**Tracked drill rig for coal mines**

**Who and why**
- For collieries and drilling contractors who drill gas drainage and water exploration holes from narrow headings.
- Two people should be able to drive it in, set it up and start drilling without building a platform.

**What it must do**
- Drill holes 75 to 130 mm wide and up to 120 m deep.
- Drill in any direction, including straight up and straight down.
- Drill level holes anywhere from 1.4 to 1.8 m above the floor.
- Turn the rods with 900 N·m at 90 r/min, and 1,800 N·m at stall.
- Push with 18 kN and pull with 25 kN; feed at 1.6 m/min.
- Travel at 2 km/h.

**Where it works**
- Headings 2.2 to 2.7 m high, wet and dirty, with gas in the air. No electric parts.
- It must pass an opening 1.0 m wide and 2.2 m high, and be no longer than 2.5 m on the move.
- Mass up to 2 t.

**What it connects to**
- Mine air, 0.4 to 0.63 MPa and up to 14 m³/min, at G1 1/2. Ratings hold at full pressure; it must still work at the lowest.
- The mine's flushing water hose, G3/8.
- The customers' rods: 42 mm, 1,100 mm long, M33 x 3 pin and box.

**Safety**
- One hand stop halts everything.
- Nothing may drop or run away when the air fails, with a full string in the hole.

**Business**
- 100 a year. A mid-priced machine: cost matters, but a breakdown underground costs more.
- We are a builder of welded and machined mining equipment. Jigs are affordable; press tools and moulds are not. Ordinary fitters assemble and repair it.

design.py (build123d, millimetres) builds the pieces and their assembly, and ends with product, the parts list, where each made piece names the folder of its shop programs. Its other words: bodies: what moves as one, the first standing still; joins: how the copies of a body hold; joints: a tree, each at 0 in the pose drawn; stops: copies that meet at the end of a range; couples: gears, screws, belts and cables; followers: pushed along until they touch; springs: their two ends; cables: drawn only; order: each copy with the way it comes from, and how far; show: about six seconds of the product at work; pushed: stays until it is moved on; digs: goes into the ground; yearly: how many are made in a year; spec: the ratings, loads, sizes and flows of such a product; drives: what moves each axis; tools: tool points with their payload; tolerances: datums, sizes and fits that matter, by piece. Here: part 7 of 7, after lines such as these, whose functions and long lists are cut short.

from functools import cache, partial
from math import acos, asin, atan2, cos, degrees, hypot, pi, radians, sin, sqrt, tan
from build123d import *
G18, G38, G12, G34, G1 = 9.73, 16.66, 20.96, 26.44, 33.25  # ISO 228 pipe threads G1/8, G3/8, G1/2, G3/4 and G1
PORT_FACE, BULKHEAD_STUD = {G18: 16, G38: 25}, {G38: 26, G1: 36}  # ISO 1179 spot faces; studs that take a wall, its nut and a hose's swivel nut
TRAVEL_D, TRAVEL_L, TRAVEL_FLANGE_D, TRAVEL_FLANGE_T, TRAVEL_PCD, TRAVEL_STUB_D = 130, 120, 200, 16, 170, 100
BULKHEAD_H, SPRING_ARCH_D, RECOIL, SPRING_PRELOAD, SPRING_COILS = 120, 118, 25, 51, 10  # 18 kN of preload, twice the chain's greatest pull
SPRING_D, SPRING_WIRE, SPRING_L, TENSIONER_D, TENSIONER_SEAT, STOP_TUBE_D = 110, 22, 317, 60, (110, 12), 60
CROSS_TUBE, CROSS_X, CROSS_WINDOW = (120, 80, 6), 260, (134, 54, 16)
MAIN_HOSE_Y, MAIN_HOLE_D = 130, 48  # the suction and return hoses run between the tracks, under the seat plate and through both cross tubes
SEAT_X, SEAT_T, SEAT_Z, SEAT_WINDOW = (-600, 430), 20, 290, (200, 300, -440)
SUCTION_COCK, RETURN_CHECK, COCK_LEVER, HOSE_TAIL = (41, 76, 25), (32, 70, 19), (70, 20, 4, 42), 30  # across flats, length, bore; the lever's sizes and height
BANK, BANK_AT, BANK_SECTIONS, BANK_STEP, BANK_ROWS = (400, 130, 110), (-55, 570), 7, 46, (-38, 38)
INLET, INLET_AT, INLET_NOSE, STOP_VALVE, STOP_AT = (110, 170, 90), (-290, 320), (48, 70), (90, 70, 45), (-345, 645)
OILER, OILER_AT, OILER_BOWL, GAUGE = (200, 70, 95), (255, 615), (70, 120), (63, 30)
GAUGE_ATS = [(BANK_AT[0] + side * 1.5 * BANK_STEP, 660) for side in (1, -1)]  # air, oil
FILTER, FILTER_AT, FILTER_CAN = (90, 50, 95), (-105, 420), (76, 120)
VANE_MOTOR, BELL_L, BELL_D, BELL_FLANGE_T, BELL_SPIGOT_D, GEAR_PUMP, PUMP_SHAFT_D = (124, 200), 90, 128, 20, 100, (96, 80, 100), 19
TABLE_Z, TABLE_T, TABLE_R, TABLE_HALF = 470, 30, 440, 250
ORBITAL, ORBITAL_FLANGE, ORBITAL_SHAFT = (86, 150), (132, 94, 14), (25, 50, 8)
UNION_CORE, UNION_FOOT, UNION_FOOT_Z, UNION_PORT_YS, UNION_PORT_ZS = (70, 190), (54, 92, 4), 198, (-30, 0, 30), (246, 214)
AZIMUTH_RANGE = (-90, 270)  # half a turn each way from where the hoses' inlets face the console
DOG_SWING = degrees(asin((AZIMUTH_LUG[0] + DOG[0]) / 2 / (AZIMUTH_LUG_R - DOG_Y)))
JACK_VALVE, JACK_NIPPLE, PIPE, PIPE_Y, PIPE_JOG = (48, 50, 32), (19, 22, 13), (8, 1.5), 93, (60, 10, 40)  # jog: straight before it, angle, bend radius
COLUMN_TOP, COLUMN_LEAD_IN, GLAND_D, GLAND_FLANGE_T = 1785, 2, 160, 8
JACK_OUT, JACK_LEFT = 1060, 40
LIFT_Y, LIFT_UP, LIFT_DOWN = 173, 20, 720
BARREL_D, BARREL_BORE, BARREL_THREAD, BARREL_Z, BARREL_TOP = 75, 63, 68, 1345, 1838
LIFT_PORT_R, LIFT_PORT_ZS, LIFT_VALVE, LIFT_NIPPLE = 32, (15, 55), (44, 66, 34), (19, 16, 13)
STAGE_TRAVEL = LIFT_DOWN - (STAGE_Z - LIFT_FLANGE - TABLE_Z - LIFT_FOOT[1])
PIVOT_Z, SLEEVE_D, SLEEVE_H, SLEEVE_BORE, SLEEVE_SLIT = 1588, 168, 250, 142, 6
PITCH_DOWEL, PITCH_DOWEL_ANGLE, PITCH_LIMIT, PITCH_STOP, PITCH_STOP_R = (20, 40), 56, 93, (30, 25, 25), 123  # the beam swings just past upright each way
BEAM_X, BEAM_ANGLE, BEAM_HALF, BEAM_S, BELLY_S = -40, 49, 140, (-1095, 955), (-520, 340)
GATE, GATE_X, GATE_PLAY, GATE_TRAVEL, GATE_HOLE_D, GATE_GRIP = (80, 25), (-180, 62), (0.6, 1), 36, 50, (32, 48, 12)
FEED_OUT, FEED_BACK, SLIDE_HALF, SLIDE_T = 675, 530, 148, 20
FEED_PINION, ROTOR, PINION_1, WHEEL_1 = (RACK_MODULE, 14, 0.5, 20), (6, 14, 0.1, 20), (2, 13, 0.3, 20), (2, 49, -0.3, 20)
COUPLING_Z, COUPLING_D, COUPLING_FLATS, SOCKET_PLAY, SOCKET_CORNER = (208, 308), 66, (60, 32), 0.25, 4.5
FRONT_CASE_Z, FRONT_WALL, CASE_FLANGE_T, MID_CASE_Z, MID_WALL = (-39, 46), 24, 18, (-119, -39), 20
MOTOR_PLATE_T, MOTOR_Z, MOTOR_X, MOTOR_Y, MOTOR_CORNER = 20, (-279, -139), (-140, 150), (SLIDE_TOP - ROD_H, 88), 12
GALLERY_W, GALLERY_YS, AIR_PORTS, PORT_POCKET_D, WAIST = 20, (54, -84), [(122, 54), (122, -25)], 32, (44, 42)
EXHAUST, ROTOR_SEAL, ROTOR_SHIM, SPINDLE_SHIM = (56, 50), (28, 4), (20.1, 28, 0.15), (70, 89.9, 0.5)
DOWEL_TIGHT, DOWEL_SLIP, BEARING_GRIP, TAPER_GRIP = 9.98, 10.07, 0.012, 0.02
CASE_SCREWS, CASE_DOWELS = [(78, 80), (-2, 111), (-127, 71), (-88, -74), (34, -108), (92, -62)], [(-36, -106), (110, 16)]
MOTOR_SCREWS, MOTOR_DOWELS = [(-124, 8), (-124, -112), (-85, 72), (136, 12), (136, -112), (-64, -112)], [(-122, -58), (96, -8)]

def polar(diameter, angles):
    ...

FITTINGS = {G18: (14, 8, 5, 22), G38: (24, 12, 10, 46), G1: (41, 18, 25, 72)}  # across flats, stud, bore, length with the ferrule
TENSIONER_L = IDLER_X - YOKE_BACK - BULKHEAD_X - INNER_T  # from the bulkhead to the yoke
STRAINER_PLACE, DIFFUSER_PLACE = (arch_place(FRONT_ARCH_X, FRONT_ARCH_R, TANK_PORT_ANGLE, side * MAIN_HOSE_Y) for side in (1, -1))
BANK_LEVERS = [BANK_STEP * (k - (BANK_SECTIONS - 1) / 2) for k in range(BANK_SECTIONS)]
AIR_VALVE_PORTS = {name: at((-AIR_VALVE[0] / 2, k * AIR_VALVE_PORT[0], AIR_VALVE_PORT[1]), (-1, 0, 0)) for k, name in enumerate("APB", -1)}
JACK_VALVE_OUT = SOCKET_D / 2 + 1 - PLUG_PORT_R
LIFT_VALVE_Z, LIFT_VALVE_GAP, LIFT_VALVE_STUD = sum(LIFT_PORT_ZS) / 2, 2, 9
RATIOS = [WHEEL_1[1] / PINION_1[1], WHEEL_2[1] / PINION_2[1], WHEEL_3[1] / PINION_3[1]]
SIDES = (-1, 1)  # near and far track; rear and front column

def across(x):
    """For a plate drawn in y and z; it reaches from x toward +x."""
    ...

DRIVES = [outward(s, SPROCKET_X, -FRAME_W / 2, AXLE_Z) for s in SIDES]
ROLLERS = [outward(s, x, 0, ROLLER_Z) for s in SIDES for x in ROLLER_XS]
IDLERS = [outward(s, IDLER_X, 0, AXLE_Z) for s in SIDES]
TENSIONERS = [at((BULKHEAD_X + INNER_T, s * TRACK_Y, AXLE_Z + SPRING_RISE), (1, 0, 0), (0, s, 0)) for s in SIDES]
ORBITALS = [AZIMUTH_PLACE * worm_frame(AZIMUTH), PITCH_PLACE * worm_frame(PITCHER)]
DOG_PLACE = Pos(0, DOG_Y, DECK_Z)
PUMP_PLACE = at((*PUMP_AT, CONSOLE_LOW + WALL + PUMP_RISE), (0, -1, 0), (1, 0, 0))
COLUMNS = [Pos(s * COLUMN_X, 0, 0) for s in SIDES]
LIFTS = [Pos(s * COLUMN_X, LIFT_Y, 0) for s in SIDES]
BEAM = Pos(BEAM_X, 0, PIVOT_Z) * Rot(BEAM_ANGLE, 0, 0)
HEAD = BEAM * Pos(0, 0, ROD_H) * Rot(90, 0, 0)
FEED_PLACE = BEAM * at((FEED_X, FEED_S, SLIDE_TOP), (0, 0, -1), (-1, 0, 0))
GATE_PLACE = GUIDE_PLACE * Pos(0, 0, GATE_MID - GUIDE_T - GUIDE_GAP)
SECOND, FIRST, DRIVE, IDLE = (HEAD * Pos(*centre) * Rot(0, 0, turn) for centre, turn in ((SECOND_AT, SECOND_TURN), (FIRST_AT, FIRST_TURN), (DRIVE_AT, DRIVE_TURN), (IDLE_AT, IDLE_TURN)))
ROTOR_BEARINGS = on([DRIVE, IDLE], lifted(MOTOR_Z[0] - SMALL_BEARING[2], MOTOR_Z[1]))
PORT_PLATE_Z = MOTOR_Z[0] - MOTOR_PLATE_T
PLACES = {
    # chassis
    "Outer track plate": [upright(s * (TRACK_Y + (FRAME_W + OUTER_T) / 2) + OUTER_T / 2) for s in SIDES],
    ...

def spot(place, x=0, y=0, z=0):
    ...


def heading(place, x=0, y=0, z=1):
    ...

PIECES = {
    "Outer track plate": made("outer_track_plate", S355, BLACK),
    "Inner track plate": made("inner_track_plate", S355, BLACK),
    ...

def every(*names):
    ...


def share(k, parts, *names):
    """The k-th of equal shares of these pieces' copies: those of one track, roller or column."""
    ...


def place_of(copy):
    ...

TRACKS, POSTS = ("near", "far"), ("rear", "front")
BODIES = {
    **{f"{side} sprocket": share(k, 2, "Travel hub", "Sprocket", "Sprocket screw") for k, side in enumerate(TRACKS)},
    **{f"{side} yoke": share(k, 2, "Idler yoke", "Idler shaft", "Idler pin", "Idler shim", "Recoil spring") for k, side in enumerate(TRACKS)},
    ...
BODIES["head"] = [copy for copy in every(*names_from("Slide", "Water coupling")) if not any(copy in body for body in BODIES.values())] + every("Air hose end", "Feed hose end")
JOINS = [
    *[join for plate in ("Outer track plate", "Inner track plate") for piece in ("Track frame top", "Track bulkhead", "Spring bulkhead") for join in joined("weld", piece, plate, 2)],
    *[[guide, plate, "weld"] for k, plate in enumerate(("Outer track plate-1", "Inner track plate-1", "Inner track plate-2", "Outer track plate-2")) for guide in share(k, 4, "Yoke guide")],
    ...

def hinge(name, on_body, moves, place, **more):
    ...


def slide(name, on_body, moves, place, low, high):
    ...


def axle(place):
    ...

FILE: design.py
JOINTS = [
    *[hinge(f"{side} track", "frame", f"{side} sprocket", axle(DRIVES[k])) for k, side in enumerate(TRACKS)],
    *[slide(f"{side} recoil", "frame", f"{side} yoke", TENSIONERS[k], -RECOIL, 0) for k, side in enumerate(TRACKS)],
    *[hinge(f"{side} idler", f"{side} yoke", f"{side} idler", axle(IDLERS[k])) for k, side in enumerate(TRACKS)],
    *[hinge(f"roller {k + 1}", "frame", f"roller {k + 1}", axle(place)) for k, place in enumerate(ROLLERS)],
    hinge("pump", "frame", "pump shaft", PUMP_PLACE),
    hinge("azimuth", "frame", "turret", Pos(0, 0, TABLE_Z), range=list(AZIMUTH_RANGE)),
    hinge("stop dog", "frame", "stop dog", DOG_PLACE, range=[-DOG_SWING, DOG_SWING]),
    hinge("azimuth worm", "frame", "azimuth worm", ORBITALS[0]),
    *[slide(f"{side} jack", "turret", f"{side} ram", COLUMNS[k] * Pos(0, 0, COLUMN_TOP), -JACK_OUT, JACK_LEFT) for k, side in enumerate(POSTS)],
    slide("lift", "turret", "carriage", Pos(0, 0, PIVOT_Z), -LIFT_DOWN, LIFT_UP),
    # a stage can run into its barrel only as far as the rod has gone into the stage
    *[{**slide(f"{side} stage", "carriage", f"{side} stage", LIFTS[k] * Pos(0, 0, BARREL_Z), 0, STAGE_TRAVEL), "after": {"lift": STAGE_TRAVEL - LIFT_DOWN}} for k, side in enumerate(POSTS)],
    hinge("pitch", "carriage", "beam", BEAM * across(0), range=[-PITCH_LIMIT - BEAM_ANGLE, PITCH_LIMIT - BEAM_ANGLE]),  # azimuth gives the other half turn
    hinge("pitch worm", "carriage", "pitch worm", ORBITALS[1]),
    slide("feed", "beam", "head", HEAD, -FEED_BACK, FEED_OUT),
    hinge("feed pinion", "head", "feed pinion", FEED_PLACE),
    {**slide("gate", "beam", "gate", GATE_PLACE * across(0), 0, GATE_TRAVEL), "after": {"feed": FEED_OUT}, "holds_by": ["Gate plunger-1", "Rod gate-1"]},
    hinge("spindle", "head", "spindle", HEAD),
    *[hinge(name, "head", name, place) for name, place in (("second shaft", SECOND), ("first shaft", FIRST), ("drive rotor", DRIVE), ("idle rotor", IDLE))],
]


def stop(joint, value, first, second):
    return {"joint": joint, "at": value, "between": [first, second]}


STOPS = [
    *[end for k, side in enumerate(TRACKS, 1) for end in (stop(f"{side} recoil", 0, f"Idler yoke-{k}", f"Tensioner nut-{k}"), stop(f"{side} recoil", -RECOIL, f"Idler yoke-{k}", f"Track tensioner-{k}"))],
    *[end for k, side in enumerate(POSTS, 1) for end in (
        stop(f"{side} jack", -JACK_OUT, f"Jack piston-{k}", f"Column plug-{k}"), stop(f"{side} jack", JACK_LEFT, f"Stop sleeve-{k}", f"Jack gland-{k}"),
        stop(f"{side} stage", 0, f"Stage piston-{k}", f"Barrel gland-{k}"), stop(f"{side} stage", STAGE_TRAVEL, f"Stage piston-{k}", f"Barrel cap-{k}"))],
    *[end for k, s in enumerate(SIDES) for end in (stop("azimuth", AZIMUTH_RANGE[k], "Stop dog-1", f"Dog block-{k + 1}"), stop("stop dog", s * DOG_SWING, "Stop dog-1", f"Dog block-{k + 1}"))],
    stop("lift", LIFT_UP, "Stage gland-1", "Rod piston-1"), stop("lift", -LIFT_DOWN, "Stage gland-1", "Lift foot-1"),
    *[stop("pitch", s * PITCH_LIMIT - BEAM_ANGLE, "Cradle stop-1", f"Pitch stop-{k}") for k, s in enumerate(SIDES, 1)],
    stop("feed", FEED_OUT, "Slide-1", "Guide stop block-1"), stop("feed", -FEED_BACK, "Slide-1", "Beam rear plate-1"),
    stop("gate", 0, "Rod gate-1", "Gate plunger-1"), stop("gate", GATE_TRAVEL, "Rod gate-1", "Gate plunger-1"),
]


def couple(follows, drive, ratio, first, second, **more):
    return {"follows": follows, "drive": drive, "ratio": ratio, "between": [f"{first}-1", f"{second}-1"], **more}


COUPLES = [
    *[{"follows": f"{side} idler", "drive": f"{side} track", "between": [f"Idler-{k}", f"Sprocket-{k}"], "belt": f"Track-{k}"} for k, side in enumerate(TRACKS, 1)],  # the chain turns the rollers too
    couple("azimuth worm", "azimuth", 78, "Azimuth worm", "Azimuth ring", unit=True),
    couple("pitch worm", "pitch", 61, "Pitch worm", "Pitch ring", unit=True),
    couple("feed pinion", "feed", 360 / (pi * FEED_PINION[0] * FEED_PINION[1]), "Feed pinion", "Rack"),
    couple("second shaft", "spindle", -RATIOS[2], "Second shaft", "Final wheel"),
    couple("first shaft", "second shaft", -RATIOS[1], "First shaft", "Second wheel"),
    couple("drive rotor", "first shaft", -RATIOS[0], "Motor pinion", "First wheel"),
    couple("idle rotor", "drive rotor", -1, "Idle rotor", "Drive rotor"),
]


def drive(joint, fixed, moving, rated, peak, speed, **more):
    return {"joint": joint, "by": [fixed, moving], "rated": rated, "peak": peak, "speed": speed, **more}


DRIVE_RATINGS = [
    *[drive(f"{side} track", f"Travel motor-{k}", f"Travel hub-{k}", 1000, 1300, 220, brake=True) for k, side in enumerate(TRACKS, 1)],
    drive("pump", "Pump air motor-1", "Pump motor rotor-1", 40, 60, 12000),
    drive("azimuth", "Slewing motor-1", "Slewing motor shaft-1", 5000, 6500, 6),
    *[drive(f"{side} jack", f"Column-{k}", f"Jack piston-{k}", 39000, 39000, 30) for k, side in enumerate(POSTS, 1)],
    drive("lift", "Lift rod-1", "Lift barrel-1", 25000, 29000, 40),  # both cylinders together; they pull down with 20.5 kN, and hold 32 kN against a pull
    drive("pitch", "Slewing motor-2", "Slewing motor shaft-2", 4000, 5000, 6),
    drive("feed", "Feed motor-1", "Feed motor shaft-1", 18000, 25000, 27),  # push and pull; its counterbalance valve holds it
    drive("spindle", "Motor body-1", "Drive rotor-1", 900, 1800, 540),
]


def put(copies, travel=60, way=(0, 0, 1)):
    """Copies, or all of a piece, each along an axis of its own: one step for each direction."""
    steps = {}
    for copy in every(copies) if isinstance(copies, str) else copies:
        steps.setdefault(tuple(heading(place_of(copy), *way)), []).append(copy)
    return [{"put": group, "from": list(direction), "travel": travel} for direction, group in steps.items()]


def bring(copies, direction, travel):
    return [{"put": every(copies) if isinstance(copies, str) else copies, "from": list(direction), "travel": travel}]


def guided(copies, *moves):
    """Several straight moves (direction, length), from the place outward."""
    return [{"put": every(copies) if isinstance(copies, str) else copies, "path": [[length * v for v in direction] for direction, length in moves]}]


def laid(copies, how):
    # A chain, guide strip, back-up ring or circlip is opened; seals, O-rings and trim are stretched or folded into place
    return [{"put": every(copies) if isinstance(copies, str) else copies, "in_place": how}]


def group(name, *steps):
    return [{"group": name, "steps": [step for some in steps for step in some]}]


def first(*copies):
    return [{"put": list(copies)}]


UP, DOWN, EAST, WEST, NORTH, SOUTH = (0, 0, 1), (0, 0, -1), (1, 0, 0), (-1, 0, 0), (0, 1, 0), (0, -1, 0)
AHEAD, ASTERN, ABOVE, BELOW = heading(HEAD), heading(HEAD, z=-1), heading(BEAM), heading(BEAM, z=-1)


def track_frame(k, out):
    own = partial(share, k, 2)
    return [
        *bring(own("Inner track plate"), out, 100), *bring(own("Track frame top"), out, 200), *bring(own("Track bulkhead", "Spring bulkhead"), out, 200), *bring(own("Carrier skid"), UP, 60),
        *bring(own("Outer track plate"), out, 100), *bring(own("Frame doubler"), out, 60), *bring(own("Yoke guide"), EAST, 300),
        *[step for ring, clip in zip(own("Lashing ring"), own("Lashing clip")) for step in bring([ring, clip], out, 60)],
    ]


def running_gear(k, out):
    own, side = partial(share, k, 2), TRACKS[k]
    return [
        *group(f"{side} idler", first(*own("Idler", "Idler shaft")), put(own("Idler shim"), 40)),
        *group(f"{side} yoke", first(*own("Track tensioner")), bring(own("Recoil spring"), EAST, 400), bring(own("Idler yoke"), EAST, 80), bring(own("Tensioner nut"), EAST, 40),
               bring([f"@{side} idler"], EAST, 300), put(own("Idler pin"))),
        *bring([f"@{side} yoke"], EAST, 950), *put(own("Tensioner screw")),
        *[step for unit in zip(own("Roller"), own("Roller shaft")) for step in bring(list(unit), DOWN, 100)],
        *put(own("Roller bolt")), *bring(own("Travel motor", "Travel hub"), out, 200), *guided(own("Travel motor screw"), ((0, -out[1], 0), 140), (WEST, 250)), *put(own("Sprocket"), 140), *put(own("Sprocket screw")),
        *put(own("Frame cover")), *put(own("Frame cover screw")), *bring(own("Guard strip"), out, 60), *put(own("Guard screw")), *laid(own("Track"), "opened"),
    ]


def slewing_drive(k, name):
    own = partial(share, k, 2)
    return group(f"{name} drive", first(*every(*[f"{name.capitalize()} {part}" for part in ("housing", "ring", "worm")])),
                 put(own("Slewing motor", "Slewing motor shaft"), 80, DOWN), put(own("Slewing motor screw"), 160))


def jack(k):
    own, side = partial(share, k, 2), POSTS[k]
    return [
        *group(f"{side} ram", first(*own("Jack piston")), bring(own("Ram"), UP, 60), bring(own("Ram head"), UP, 40), bring(own("Stop sleeve"), UP, 1250),
               laid(own("Piston guide band", "Piston seal"), "opened")),
        *group(f"{side} gland", first(*own("Jack gland")), laid(own("Gland guide band", "Ram seal", "Ram wiper", "Gland O-ring"), "opened")),
        *group(f"{side} jack", first(*own("Column")), bring(own("Column plug"), DOWN, 40), bring(own("Gland collar"), UP, 40), bring([f"@{side} ram"], UP, 300), bring([f"@{side} gland"], UP, 1200)),
        *group(f"{side} jack line", first(*own("Jack check valve")), bring(own("Jack pipe"), UP, 40), bring(own("Gland elbow"), UP, 40)),
    ]


def carriage(k):
    own, side = partial(share, k, 2), POSTS[k]
    inward = (-SIDES[k], 0, 0)
    return group(f"{side} carriage", first(*own("Sleeve")), bring(own("Carriage rib"), inward, 60), bring(own("Carriage plate"), inward, 60), bring(own("Clamp lug", "Heel lug"), SOUTH, 60),
                 bring(own("Lift fork"), NORTH, 60), put("Pitch dowel", 60, DOWN) if k else put("Pitch stop"), put(own("Sleeve bush")), laid(own("Sleeve wiper"), "opened"), put(own("Sleeve nipple"), 20),
                 put(own("Clamp screw"), 80), put(own("Clamp nut"), 30), put(own("Heel screw")), put(own("Trunnion")), put(own("Trunnion screw")))


def lift_cylinder(k):
    own, side = partial(share, k, 2), POSTS[k]
    return [
        *group(f"{side} stage gland", first(*own("Stage gland")), laid(own("Rod wiper", "Rod seal", "Stage O-ring", "Stage back-up ring"), "opened")),
        *group(f"{side} barrel gland", first(*own("Barrel gland")), laid(own("Stage wiper", "Stage seal", "Barrel O-ring", "Barrel back-up ring"), "opened")),
        *group(f"{side} barrel", first(*own("Lift barrel")), bring(own("Barrel lug"), SOUTH, 60), bring(own("Barrel cap"), UP, 60), put(own("Bleed plug"))),
        *group(f"{side} foot", first(*own("Lift foot")), laid(own("Foot O-ring", "Foot back-up ring"), "opened")),
        *group(f"{side} centre pipe", first(*own("Centre pipe")), laid(own("Pipe O-ring"), "opened")),
        *group(f"{side} lift rod", first(*own("Rod piston")), laid(own("Rod piston seal"), "opened"), bring(own("Lift rod"), DOWN, 40), bring([f"@{side} centre pipe"], DOWN, 580),
               bring(own("Stage liner"), DOWN, 1020), bring([f"@{side} stage gland"], DOWN, 520), bring([f"@{side} foot"], DOWN, 60)),
        *group(f"{side} stage", first(*own("Stage piston")), laid(own("Stage piston seal", "Liner O-ring"), "opened"), bring(own("Lift stage"), DOWN, 70), bring([f"@{side} barrel gland"], DOWN, 480)),
        *group(f"{side} lift", first(f"@{side} lift rod"), bring([f"@{side} stage"], UP, 560), bring([f"@{side} barrel"], UP, 200)),
    ]


def bearing(name, number, direction, travel=60):
    return bring([f"{piece}-{number}" for piece in PLACES if piece.startswith(f"{name} bearing")], direction, travel)


ORDER = [
    # chassis and running gear
    *first("Seat plate-1"), *bring(every("Cross tube", "Hose tube"), DOWN, 100), *laid(every("Tube grommet", "Hose grommet"), "opened"),
    *track_frame(0, SOUTH), *track_frame(1, NORTH), *running_gear(0, SOUTH), *running_gear(1, NORTH),
    *slewing_drive(0, "azimuth"), *bring(["@azimuth drive"], UP, 200), *put("Azimuth bolt"),
    # body
    *group("pump unit", first("Pump bracket-1"), put(every("Pump air motor", "Pump motor rotor"), 80, DOWN), put("Pump coupling", 80), put("Coupling set screw"), put("Bell housing", 100), put("Pump motor screw"), put(every("Gear pump", "Pump shaft"), 80), put("Pump screw"), put("Pump elbow")),
    *group("filler", first(*every("Filler neck", "Filler cap"))),
    *group("lid", first("Tank lid-1"), bring(["@filler"], UP, 40), put("Filler screw")),
    *group("shelf", first("Valve shelf-1"), put("Air valve"), put("Air valve screw"), put("Air valve plug")),
    *group("body", first("Deck-1"), bring(every("Tank rib", "Console rib"), DOWN, 200), put("Dog pin"), put("Dog block"), bring("Tank floor", DOWN, 60), bring("Tank wall", UP, 400), bring("Tank back", UP, 200),
           put("Tank socket", 100), bring("Tank baffle", UP, 400), bring("Tank top", UP, 60),
           bring("Console floor", DOWN, 60), bring(["Console skirt-1"], SOUTH, 60), bring(["Console skirt-2"], NORTH, 60), bring("Console front", UP, 60), bring("Console rear", WEST, 60),
           bring("Console post", UP, 300), laid(every("Edge trim", "Deck grommet"), "opened"),
           guided("Suction strainer", (heading(STRAINER_PLACE), 35), (UP, 150), (WEST, 100), (UP, 300)), guided("Return diffuser", (heading(DIFFUSER_PLACE), 35), (UP, 170), (NORTH, 130), (WEST, 100), (UP, 300)),
           put("Suction cock"), put("Return check valve"), put("Drain plug"), put("Level glass"),
           bring(["@pump unit"], UP, 700), put("Pump bracket washer"), put("Pump bracket screw"),
           put("Pressure gauge"), put(every("Oil bulkhead nut")[-len(GAUGE_ATS):]),
           put("Air inlet", 90), put("Stop valve"), put("Air filter and lubricator"), put("Return filter"), put("Valve bank"), put("Panel screw"), put("Stop button"),
           bring(["@shelf"], UP, 200), put("Shelf screw"), put("Deck elbow"), put(every("Air bulkhead end", "Feed bulkhead end")),
           put("Air bulkhead nut"), put(every("Oil bulkhead nut")[:-len(GAUGE_ATS)]), bring("Hood", UP, 400), put("Hood screw"), put(every("Valve lever", "Bank lever")), put("Lid gasket"), bring(["@lid"], UP, 60), put("Lid screw")),
    *bring(["@body"], UP, 400), *put("Deck bolt"), *put("Stop dog"), *laid("Dog circlip", "opened"),
    # turntable and mast
    *jack(0), *jack(1), *carriage(0), *carriage(1), *slewing_drive(1, "pitch"),
    *group("cradle", first("Saddle-1"), bring("Near cheek", EAST, 60), bring("Far cheek", WEST, 60), bring("Cradle stop", WEST, 60), put("Far bearing"), put("Far bearing screw")),
    *group("mast", first("@front carriage"), bring(["@pitch drive"], WEST, 200), put(every("Pitch housing screw")[:3]),
           *[guided([screw], (EAST, 42), (SOUTH, 120)) for screw in every("Pitch housing screw")[3:]], bring(["@cradle"], WEST, 300),
           guided("Cheek bolt", (WEST, 180), (BELOW, 400)), bring("Tie tube", WEST, 400),
           bring(["@rear carriage"], WEST, 220), put("Tie bolt", 300), guided("Tie nut", (SOUTH, 40), (AHEAD, 300)), bring(["@rear jack", "@front jack"], UP, 1300)),
    *group("turret", first("Turntable-1"), put("Azimuth lug", 60, DOWN), put("Column socket"), put(every("Union housing", "Union core"), 300), put("Union screw"), put("Union hose end", 30),
           bring(["@mast"], UP, 100), put("Socket screw"), bring(["@rear jack line", "@front jack line"], NORTH, 200)),
    *bring(["@turret"], UP, 400), *put("Core hose end", 30), *put("Core elbow", 30), *[step for bolt in every("Turntable bolt") for step in guided([bolt], (UP, 250), (SOUTH, 400))],
    *lift_cylinder(0), *lift_cylinder(1), *bring(["@rear lift", "@front lift"], NORTH, 200), *put("Lift foot screw", 30), *put("Lift holding valve"),
    *[step for screw in every("Fork screw") for step in guided([screw], (heading(place_of(screw)), 33), (NORTH, 150))],
    *put("Crown collar"), *put("Crown pin", 180), *put("Crown"), *put("Crown screw"), *put("Crown spike"),
    # head
    *group("spindle", first("Spindle-1"), bearing("Spindle", 1, ASTERN, 100), bearing("Spindle", 2, AHEAD, 160)),
    *group("nose", first("Nose-1"), put("Nose seal", 140, DOWN)),
    *group("swivel", first("Swivel cap-1"), laid("Swivel seal", "opened")),
    *group("second shaft", first("Second shaft-1"), put("Second bearing inner", 80)),
    *group("first shaft", first("First shaft-1"), bearing("First", 2, AHEAD)),
    *group("gear train", first("Middle case-1"), put("Case dowel", 140), bring(["Second bearing outer-1"], AHEAD, 60), bring("Tail bearing outer", AHEAD, 60), bring(["@second shaft"], AHEAD, 100),
           bring(["@first shaft"], ASTERN, 100), put("Second wheel", 80, DOWN), laid("Second circlip", "opened"), put("First wheel", 60, DOWN), bearing("First", 1, ASTERN)),
    *group("motor plate", first("Motor plate-1"), put("Rotor seal")),
    *group("motor", first("Motor body-1"), put(share(0, 2, "Motor dowel"), 40, DOWN), put(share(1, 2, "Motor dowel"), 40), put("Drive rotor", 200), put("Idle rotor", 200),
           put(every("Rotor shim")[::2], 60, DOWN), put(every("Rotor shim")[1::2]),
           *[bearing("Rotor", k + 1, (ASTERN, AHEAD)[k % 2]) for k in range(len(ROTOR_BEARINGS))], bring(["@motor plate"], AHEAD, 60),
           put("Motor pinion"), laid("Pinion circlip", "opened"), put("Port plate", 60, DOWN), put("Motor screw", 200)),
    *group("gearbox", first("Front case-1"), bring(["@nose"], AHEAD, 60), put("Nose screw"), bring(["@spindle"], AHEAD, 200), put("Spindle shim", 140), bring(["@swivel"], AHEAD, 140), put("Cap screw"), put("Water coupling"), put("Head nipple"),
           bring(["Second bearing outer-2"], ASTERN, 140), put("Final wheel", 120, DOWN), laid("Spindle circlip", "opened"), put("Tail bearing inner", 60), bring(["@gear train"], ASTERN, 100),
           bring(["@motor"], ASTERN, 60), put("Case screw", 140), put("Case vent"), put("Oil plug"), laid("Coupling O-ring", "opened"), put("Rod coupling", 80), put("Lock screw")),
    *group("feed drive", first(*every("Feed motor", "Feed motor shaft")), put("Feed pinion"), put("Pinion washer"), put("Pinion screw")),
    *group("feed line", first("Feed holding valve-1"), put("Feed pipe", 30), bring("Feed banjo", ABOVE, 30)),
    *group("cover", first("Feed cover-1"), put("Feed cover top")),
    *group("head", first("Slide-1"), put("Nose pedestal", 60, NORTH), bring(["@gearbox"], ABOVE, 200), put("Head foot screw"), put("Slide liner"), put("Liner screw"),
           put("Cover standoff"), put("Standoff screw"), put("Slide nipple"), put("Keeper shim", 60, DOWN), put("Keeper", 60, DOWN), put("Keeper screw")),
    # beam
    *group("guide", first("Guide base-1"), bring(["Guide plate-1"], ABOVE, 60), put("Guide drum", 60, DOWN), put(["Guide plate-2"], 60, DOWN), bring("Guide stop block", ABOVE, 60),
           put("Guide bush", 80), put("Guide bush screw"), bring("Rod gate", WEST, 200), put("Gate plunger")),
    *group("beam", first("Beam web-1"), bring("Near rail", EAST, 60), bring("Far rail", WEST, 60), put("Side boss"), put("Guide boss"), bring(every("Near way", "Far way"), ABOVE, 60),
           bring("Belly tube", BELOW, 60), put("Saddle boss"),
           bring(share(0, 2, "Rail plug"), AHEAD, 60), bring(share(1, 2, "Rail plug"), ASTERN, 60), put("Rack"), put("Rack screw"), put("Rack dowel", 60, DOWN),
           bring(["@head"], ASTERN, 1200), guided(["@feed drive"], (ABOVE, 70), (ASTERN, 200)), put("Feed motor screw", 240), bring(["@feed line"], EAST, 120), put("Feed valve screw", 100), put("Feed hose end"),
           bring(["@cover"], ABOVE, 240), put("Cover screw"), put("Exhaust valve", 140), put("Air hose end"),
           bring("Beam front plate", AHEAD, 60), bring("Beam rear plate", ASTERN, 60), put("End plate screw"), bring(["@guide"], ABOVE, 60), put("Guide screw")),
    *bring(["@beam"], ABOVE, 200), *put("Saddle bolt"), *bring("Cradle shim", AHEAD, 600), *bring("Clamp strip", AHEAD, 600),
    *[step for k, side in enumerate((WEST, EAST)) for step in guided(share(k, 2, "Side bolt"), (side, 37), (ABOVE, 400))],
    *put("Drill rod", 900), *put("Drill bit"),
]


def mouth(copy):
    """Where a fitting takes its hose, and the way that the hose leaves."""
    name = copy.rpartition("-")[0]
    flats, _, _, length = FITTINGS[G1 if name.startswith("Air") else G38]
    return port(copy, (0, 0, length), UP) if name.endswith(" end") else port(copy, (0.7 * length, 0, flats), EAST)


def port(copy, point, way):
    """A port of a bought unit, in its own coordinates."""
    body = next((name for name, copies in BODIES.items() if copy in copies), "frame")
    return [body, spot(place_of(copy), *point), heading(place_of(copy), *way)]


def hose(d, start, *route, finish="black rubber"):
    """From port to port through points, which lie on the body of the one before unless they name another."""
    *points, (end_body, end, end_way) = route
    through, spots = [start], [Vector(start[1]), *[Vector(*p[-3:]) for p in points], Vector(end)]
    for k, point in enumerate(points, 1):
        way = ((spots[k] - spots[k - 1]).normalized() + (spots[k + 1] - spots[k]).normalized()).normalized()
        through.append([point[0] if len(point) > 3 else through[-1][0], list(point[-3:]), [round(v, 3) for v in way]])
    return {"d": d, "finish": finish, "through": through + [[end_body, end, [-v for v in end_way]]]}


def bank(section, row):
    return port("Valve bank-1", (BANK_LEVERS[section], BANK_ROWS[row], BANK[2]), UP)


def end_port(k, row):
    """In the bank's inlet plate, or in its outlet plate."""
    return port("Valve bank-1", (SIDES[k] * (BANK[0] / 2 - 16), BANK_ROWS[row], BANK[2]), UP)


def oiler_port(x, y):
    return port("Air filter and lubricator-1", (x, y, OILER[2]), UP)


def tail(copy, size):
    return port(copy, (0, 0, size[1] + HOSE_TAIL), UP)


def air_port(number, name):
    return port(f"Air valve-{number}", AIR_VALVE_PORTS[name].position, WEST)


def inside(copy):
    return port(copy, (0, 0, -BULKHEAD_STUD[G1 if copy.startswith("Air") else G38]), DOWN)


def motor_port(copy, side):
    return port(copy, (ORBITAL[0] / 2, 14 * side, -83), EAST)


def jack_port(k, row):
    """On the side toward the rotary union: the lower one sets the jack, the upper one opens its check valve and draws it in."""
    side = SIDES[k]
    return port(f"Jack check valve-{k + 1}", (side * (JACK_VALVE[0] / 2 + JACK_NIPPLE[1]), SIDES[row] * JACK_NIPPLE[2], JACK_VALVE_OUT + JACK_VALVE[2] / 2), (side, 0, 0))


def lift_port(k, row):
    """On the side toward the rotary union: the lower one lifts, the upper one pulls down."""
    side = SIDES[k]
    return port(f"Lift holding valve-{k + 1}", (side * (LIFT_VALVE[0] / 2 + LIFT_NIPPLE[1]), SIDES[row] * LIFT_NIPPLE[2], LIFT_VALVE_GAP + LIFT_VALVE[2] / 2), (side, 0, 0))


def filter_port(x, y):
    return port("Return filter-1", (x, y, FILTER[2]), UP)


def travel_port(k, side):
    return port(f"Travel motor-{k}", (0, 25 * side, -TRAVEL_L), DOWN)


LOW, RETURN, OIL, PILOT = 36, 29, 17, 10  # outside diameters of antistatic DN25 air and suction hose, DN19 return hose, and DN10 and DN5 two-wire hose
TUBE_Z, HOSE_TUBE_ZS, HOSE_TUBE_XS = SEAT_Z - SEAT_T - CROSS_TUBE[1] / 2, (242, 218), (-340, -260, -180)  # the two rows of hoses in the cross tube's windows
DRAIN_WAY = [(x, CROSS_WINDOW[0] / 2 - 14, TUBE_Z) for x in HOSE_TUBE_XS[::-1]]


def through_tubes(y):
    return [(side * CROSS_X + x, y, TUBE_Z) for side in (1, -1) for x in (80, 0, -80)]


def to_core(k):
    return [(x, UNION_PORT_YS[k % 3], HOSE_TUBE_ZS[k // 3]) for x in HOSE_TUBE_XS]


# Supply: mine air, 0.4 to 0.63 MPa and up to 14 m3/min, at the G1 1/2 inlet; the rig has no electric parts.
# Air: inlet cock and shut-off valve > filter and lubricator > one lever valve for the head's gear motor, one for the pump's vane motor.
# The head takes 10 m3/min by either hose, and its other port blows off through its quick-exhaust valve; the pump is throttled while it drills.
# The palm button vents the shut-off valve's pilot, which shuts and vents the whole supply: head and pump stop, the travel brakes set, and worms, check and counterbalance valves hold.
# Oil: strainer > cock > gear pump, 28 l/min at 16 MPa > valve bank > return filter > check valve > diffuser. Its seven sections feed the near track, the far track, azimuth,
# both jacks, both lift cylinders, pitch and feed (push relieved at 11.5 MPa); jacks, lift and pitch by way of the rotary union.
# The jacks are set with 3 MPa and yield at 4; they are drawn in with 12 MPa, which pulls 23 kN each, or 1.8 MPa under the pistons; their 48 l/min lose 1.3 MPa on the way to the tank at 20 C.
# The lift is double-acting, and the counterbalance valves on its feet hold it both ways whenever its lever is let go.
# Hoses inside the console end on the bare ports and bulkhead studs, without their swivel nuts
HOSES = [
    # air in the console
    hose(LOW, port("Air inlet-1", (0, 50, INLET[2]), UP), (-858, -250, 377), (-766, -115, 406), (-768, 90, 489), (-849, 177, 576), oiler_port(-60, -10)),
    hose(LOW, oiler_port(-5, 10), (-883, 224, 643), (-837, 153, 667), (-855, -34, 680), (-833, -90, 694), (-787, -127, 712), air_port(1, "P")),
    hose(LOW, oiler_port(50, 10), (-926, 299, 631), air_port(2, "P")),
    hose(LOW, air_port(1, "A"), (-833, -151, 696), (-892, -48, 644), (-831, 114, 601), inside("Air bulkhead end-1")),

    hose(LOW, air_port(1, "B"), (-891, 29, 708), (-850, 172, 619), inside("Air bulkhead end-2")),
    hose(LOW, air_port(2, "B"), (-880, 320, 628), (-920, 301, 397), port("Pump air motor-1", (*polar(VANE_MOTOR[0], [60])[0], -110), (*polar(2, [60])[0], 0))),
    hose(PILOT, port("Air inlet-1", (-40, INLET[1] / 2, 45), NORTH), port("Stop valve-1", (0, -STOP_VALVE[1] / 2, 22), SOUTH)),
    # pump, tank and gauges
    hose(LOW, tail("Suction cock-1", SUCTION_COCK), (531, 116, 200), *through_tubes(MAIN_HOSE_Y), (-437, 122, 215), (-609, 70, 233), (-750, 19, 279), (-833, 0, 301),
         port("Gear pump-1", (GEAR_PUMP[0] / 2, 0, 85), EAST)),
    hose(OIL, mouth("Pump elbow-1"), (-841, -34, 405), (-857, -187, 500), end_port(0, 0)),
    hose(RETURN, end_port(1, 0), (-857, 97, 486), (-844, -6, 435), filter_port(25, 0)),
    hose(RETURN, filter_port(-25, 0), (-915, -128, 410), (-755, -110, 318), (-617, -104, 256), (-488, -116, 233), *through_tubes(-MAIN_HOSE_Y)[::-1], (609, -130, 198),
         tail("Return check valve-1", RETURN_CHECK)),
    hose(PILOT, oiler_port(-90, 25), (-926, 131, 658), (-941, 41, 662), (-1000, 16, 660), inside("Pressure gauge-1")),
    hose(PILOT, end_port(0, 1), (-912, -212, 619), (-922, -158, 643), (-997, -126, 658), inside("Pressure gauge-2")),
    # travel and azimuth motors
    hose(OIL, bank(0, 0), (-899, -193, 508), (-833, -184, 393), (-805, -166, 345), (-668, -42, 210), travel_port(1, -1)),
    hose(OIL, bank(0, 1), (-860, -196, 549), (-813, -151, 351), (-741, -78, 253), (-648, -69, 219), travel_port(1, 1)),
    hose(OIL, bank(1, 0), (-899, -147, 504), (-847, -140, 341), (-796, -107, 257), (-650, 21, 170), travel_port(2, 1)),
    hose(OIL, bank(1, 1), (-891, -147, 575), (-832, -143, 351), (-793, -121, 281), (-701, -47, 212), travel_port(2, -1)),
    hose(OIL, bank(2, 0), (-903, -100, 512), (-797, -92, 351), (-734, -81, 315), (-590, -54, 303), (-412, -43, 324), motor_port("Slewing motor-1", -1)),
    hose(OIL, bank(2, 1), (-894, -90, 580), (-837, -48, 461), (-775, -14, 327), (-623, 0, 301), (-468, -17, 334), motor_port("Slewing motor-1", 1)),
    # valve bank to the console's wall
    hose(OIL, bank(3, 0), (-887, -81, 525), (-734, -334, 455), inside("Deck elbow-1")),
    hose(OIL, bank(3, 1), (-891, -75, 595), (-731, -270, 461), inside("Deck elbow-2")),
    hose(OIL, bank(4, 0), (-864, -38, 522), (-719, -204, 455), inside("Deck elbow-3")),
    hose(OIL, bank(4, 1), (-896, -21, 595), (-722, -139, 460), inside("Deck elbow-4")),
    hose(OIL, bank(5, 0), (-709, -74, 452), inside("Deck elbow-5")),
    hose(OIL, bank(5, 1), (-908, 34, 598), inside("Deck elbow-6")),
    hose(OIL, bank(6, 0), (-806, 207, 541), inside("Feed bulkhead end-1")),
    hose(OIL, bank(6, 1), (-822, 231, 529), inside("Feed bulkhead end-2")),
    # across the deck, down through it and the seat plate, and through the cross tube to the rotary union's core; the pitch motor's drain runs on to the return filter
    hose(OIL, mouth("Deck elbow-1"), (-596, -247, 418), (-533, -18, 460), (-488, 42, 418), (-442, 39, 339), (-383, -13, 261), *to_core(0), mouth("Core hose end-1")),
    hose(OIL, mouth("Deck elbow-2"), (-604, -196, 419), (-532, 6, 436), (-500, 50, 407), (-459, 61, 351), (-382, 13, 260), *to_core(1), mouth("Core hose end-2")),
    hose(OIL, mouth("Deck elbow-3"), (-601, -124, 419), (-543, 21, 427), (-513, 59, 400), (-467, 72, 338), (-390, 41, 262), *to_core(2), mouth("Core hose end-3")),
    hose(OIL, mouth("Deck elbow-4"), (-594, -55, 434), (-568, 0, 532), (-550, 70, 568), (-528, 127, 526), (-513, 125, 406), (-490, 68, 289), (-423, -1, 220), *to_core(3), mouth("Core hose end-4")),
    hose(OIL, mouth("Deck elbow-5"), (-543, 83, 400), (-528, 109, 361), (-491, 96, 269), (-417, 33, 217), *to_core(4), mouth("Core hose end-5")),
    hose(OIL, mouth("Deck elbow-6"), (-565, 107, 412), (-515, 125, 356), (-420, 56, 235), (-376, 37, 218), *to_core(5), mouth("Core hose end-6")),
    hose(OIL, mouth("Core elbow-1"), *DRAIN_WAY, (-464, 71, 216), (-650, 6, 266), (-790, -61, 344), (-905, -98, 398), filter_port(0, -12)),
    # rotary union to jacks, lift cylinders and pitch motor; the motor's three hoses are still slack at the top of the lift
    hose(OIL, mouth("Union hose end-5"), (-140, 14, 574), lift_port(0, 0)),
    hose(OIL, mouth("Union hose end-6"), (140, 14, 574), lift_port(1, 0)),
    hose(OIL, mouth("Union hose end-7"), (-140, 15, 609), lift_port(0, 1)),
    hose(OIL, mouth("Union hose end-8"), (140, 14, 609), lift_port(1, 1)),
    *[hose(OIL, mouth(f"Union hose end-{2 * row + k + 1}"), jack_port(k, row)) for row in (0, 1) for k in (0, 1)],
    *[hose(OIL, mouth(f"Union hose end-{9 + k}"), (-40 - 32 * k, 35, 895), (-25 - 30 * k, 5, 1050 + 5 * k), ("carriage", 65 - 28 * k, -25, 1135 + 14 * k), motor_port("Slewing motor-2", SIDES[k])) for k in (0, 1)],
    hose(OIL, mouth("Union hose end-11"), (-40, 0, 890), (-20, -15, 1050), ("carriage", 130, -95, 1180), port("Slewing motor-2", (ORBITAL[0] / 2, 0, 18 - ORBITAL[1]), EAST)),
    # the free loop to the head
    hose(LOW, mouth("Air hose end-1"), (104, 42, 2253), (157, 171, 2210), ("carriage", 205, 320, 1985), (190, 470, 1810), (170, 710, 1510), ("turret", 130, 970, 1120), (90, 1120, 780), (50, 1060, 540),
         ("frame", -20, 820, 470), (-200, 500, 540), (-400, 290, 570), mouth("Air bulkhead end-1")),
    hose(LOW, mouth("Air hose end-2"), (103, 90, 2194), (145, 193, 2149), ("carriage", 160, 320, 1950), (160, 480, 1740), (130, 740, 1420), ("turret", 90, 960, 1070), (50, 1080, 780), (10, 1010, 560),
         ("frame", -70, 790, 500), (-240, 530, 550), (-420, 340, 570), mouth("Air bulkhead end-2")),
    hose(OIL, mouth("Feed hose end-1"), (104, 144, 2138), (126, 207, 2105), ("carriage", 130, 350, 1820), (130, 550, 1540), ("turret", 100, 780, 1220), (50, 980, 850), (-100, 1060, 520),
         ("frame", -310, 940, 440), (-380, 620, 470), (-450, 375, 520), mouth("Feed bulkhead end-1")),
    hose(OIL, mouth("Feed hose end-2"), (97, 138, 2163), (130, 241, 2114), ("carriage", 125, 370, 1830), (120, 570, 1560), ("turret", 100, 810, 1230), (45, 1005, 860), (-110, 1085, 520),
         ("frame", -335, 960, 440), (-410, 645, 470), (-470, 425, 515), mouth("Feed bulkhead end-2")),
]

SHOW = [
    {"move": {"near track": 180, "far track": 180, "rear jack": -500, "front jack": -500, "feed": -300, "pump": 3600}, "seconds": 1.4},
    {"move": {"azimuth": 25, "lift": -400, "pitch": -BEAM_ANGLE - 15}, "seconds": 1.4},
    {"move": {"rear jack": 0, "front jack": 0}, "seconds": 0.7},
    {"move": {"feed": FEED_OUT, "spindle": 1440}, "seconds": 2.3, "steady": True},
    {"move": {"gate": GATE_TRAVEL}, "seconds": 0.3},
    {"move": {"gate": 0}, "seconds": 0.3},
    {"move": {"feed": 0}, "seconds": 0.6},
]


def dowelled(points, d, *zs):
    return {"features": [{"at": [x, y, z], "d": d, "position": 0.04} for z in zs for x, y in points]}


product = {
    "name": "Tracked pneumatic mining drill rig",
    "yearly": 100,
    "pieces": PIECES,
    "bodies": {"frame": ["Seat plate-1"], **BODIES},
    "joins": JOINS,
    "joints": JOINTS,
    "stops": STOPS,
    "couples": COUPLES,
    "followers": [{"joint": f"{side} stage", "between": [f"Stage gland-{k}", f"Lift foot-{k}"], "toward": -1} for k, side in enumerate(POSTS, 1)]
    + [{"joint": "stop dog", "between": ["Stop dog-1", "Azimuth lug-1"], "pushed": True}],
    "springs": [{"copy": f"Recoil spring-{k + 1}", "from": ["frame", spot(TENSIONERS[k], z=TENSIONER_L - SPRING_L)], "to": [f"{side} yoke", spot(TENSIONERS[k], z=TENSIONER_L)]}
                for k, side in enumerate(TRACKS)],
    "drives": DRIVE_RATINGS,
    "tools": [{"on": "Rod coupling-1", "at": spot(HEAD, z=COUPLING_Z[1]), "payload_kg": 30}],
    "digs": every("Drill bit", "Drill rod"),
    "tolerances": {
        "Motor body": dowelled(MOTOR_DOWELS, DOWEL_TIGHT, MOTOR_Z[0] + 8, MOTOR_Z[1] - 8),
        "Port plate": dowelled(MOTOR_DOWELS, DOWEL_SLIP, MOTOR_PLATE_T / 2),
        "Motor plate": dowelled(MOTOR_DOWELS + CASE_DOWELS, DOWEL_SLIP, MOTOR_PLATE_T / 2),
        "Middle case": dowelled(CASE_DOWELS, DOWEL_TIGHT, sum(MID_CASE_Z) / 2),
        "Front case": dowelled(CASE_DOWELS, DOWEL_SLIP, FRONT_CASE_Z[0] + CASE_FLANGE_T / 2),
        "together": [["Rack", "Beam web"]],
    },
    "cables": HOSES,
    "order": ORDER,
    "show": SHOW,
    "spec": {
        "grams": 1_600_000,
        "use": "vehicle, wet",
        "loads": [{"in": "Tank lid-1", "bar": 0.1}, {"in": "Column-1", "bar": 120}, {"in": "Lift barrel-1", "bar": 250}, {"in": "Motor body-1", "bar": 6.3}],
        "flows": [{"of": "air", "bar": 6.3, "in": spot(HEAD, *AIR_PORTS[0], PORT_PLATE_Z - EXHAUST[1] - 60),
                   "out": spot(HEAD, *AIR_PORTS[1], PORT_PLATE_Z - EXHAUST[1] - 60)}],  # the spent air leaves by the exhaust valve's silencer
    },
}
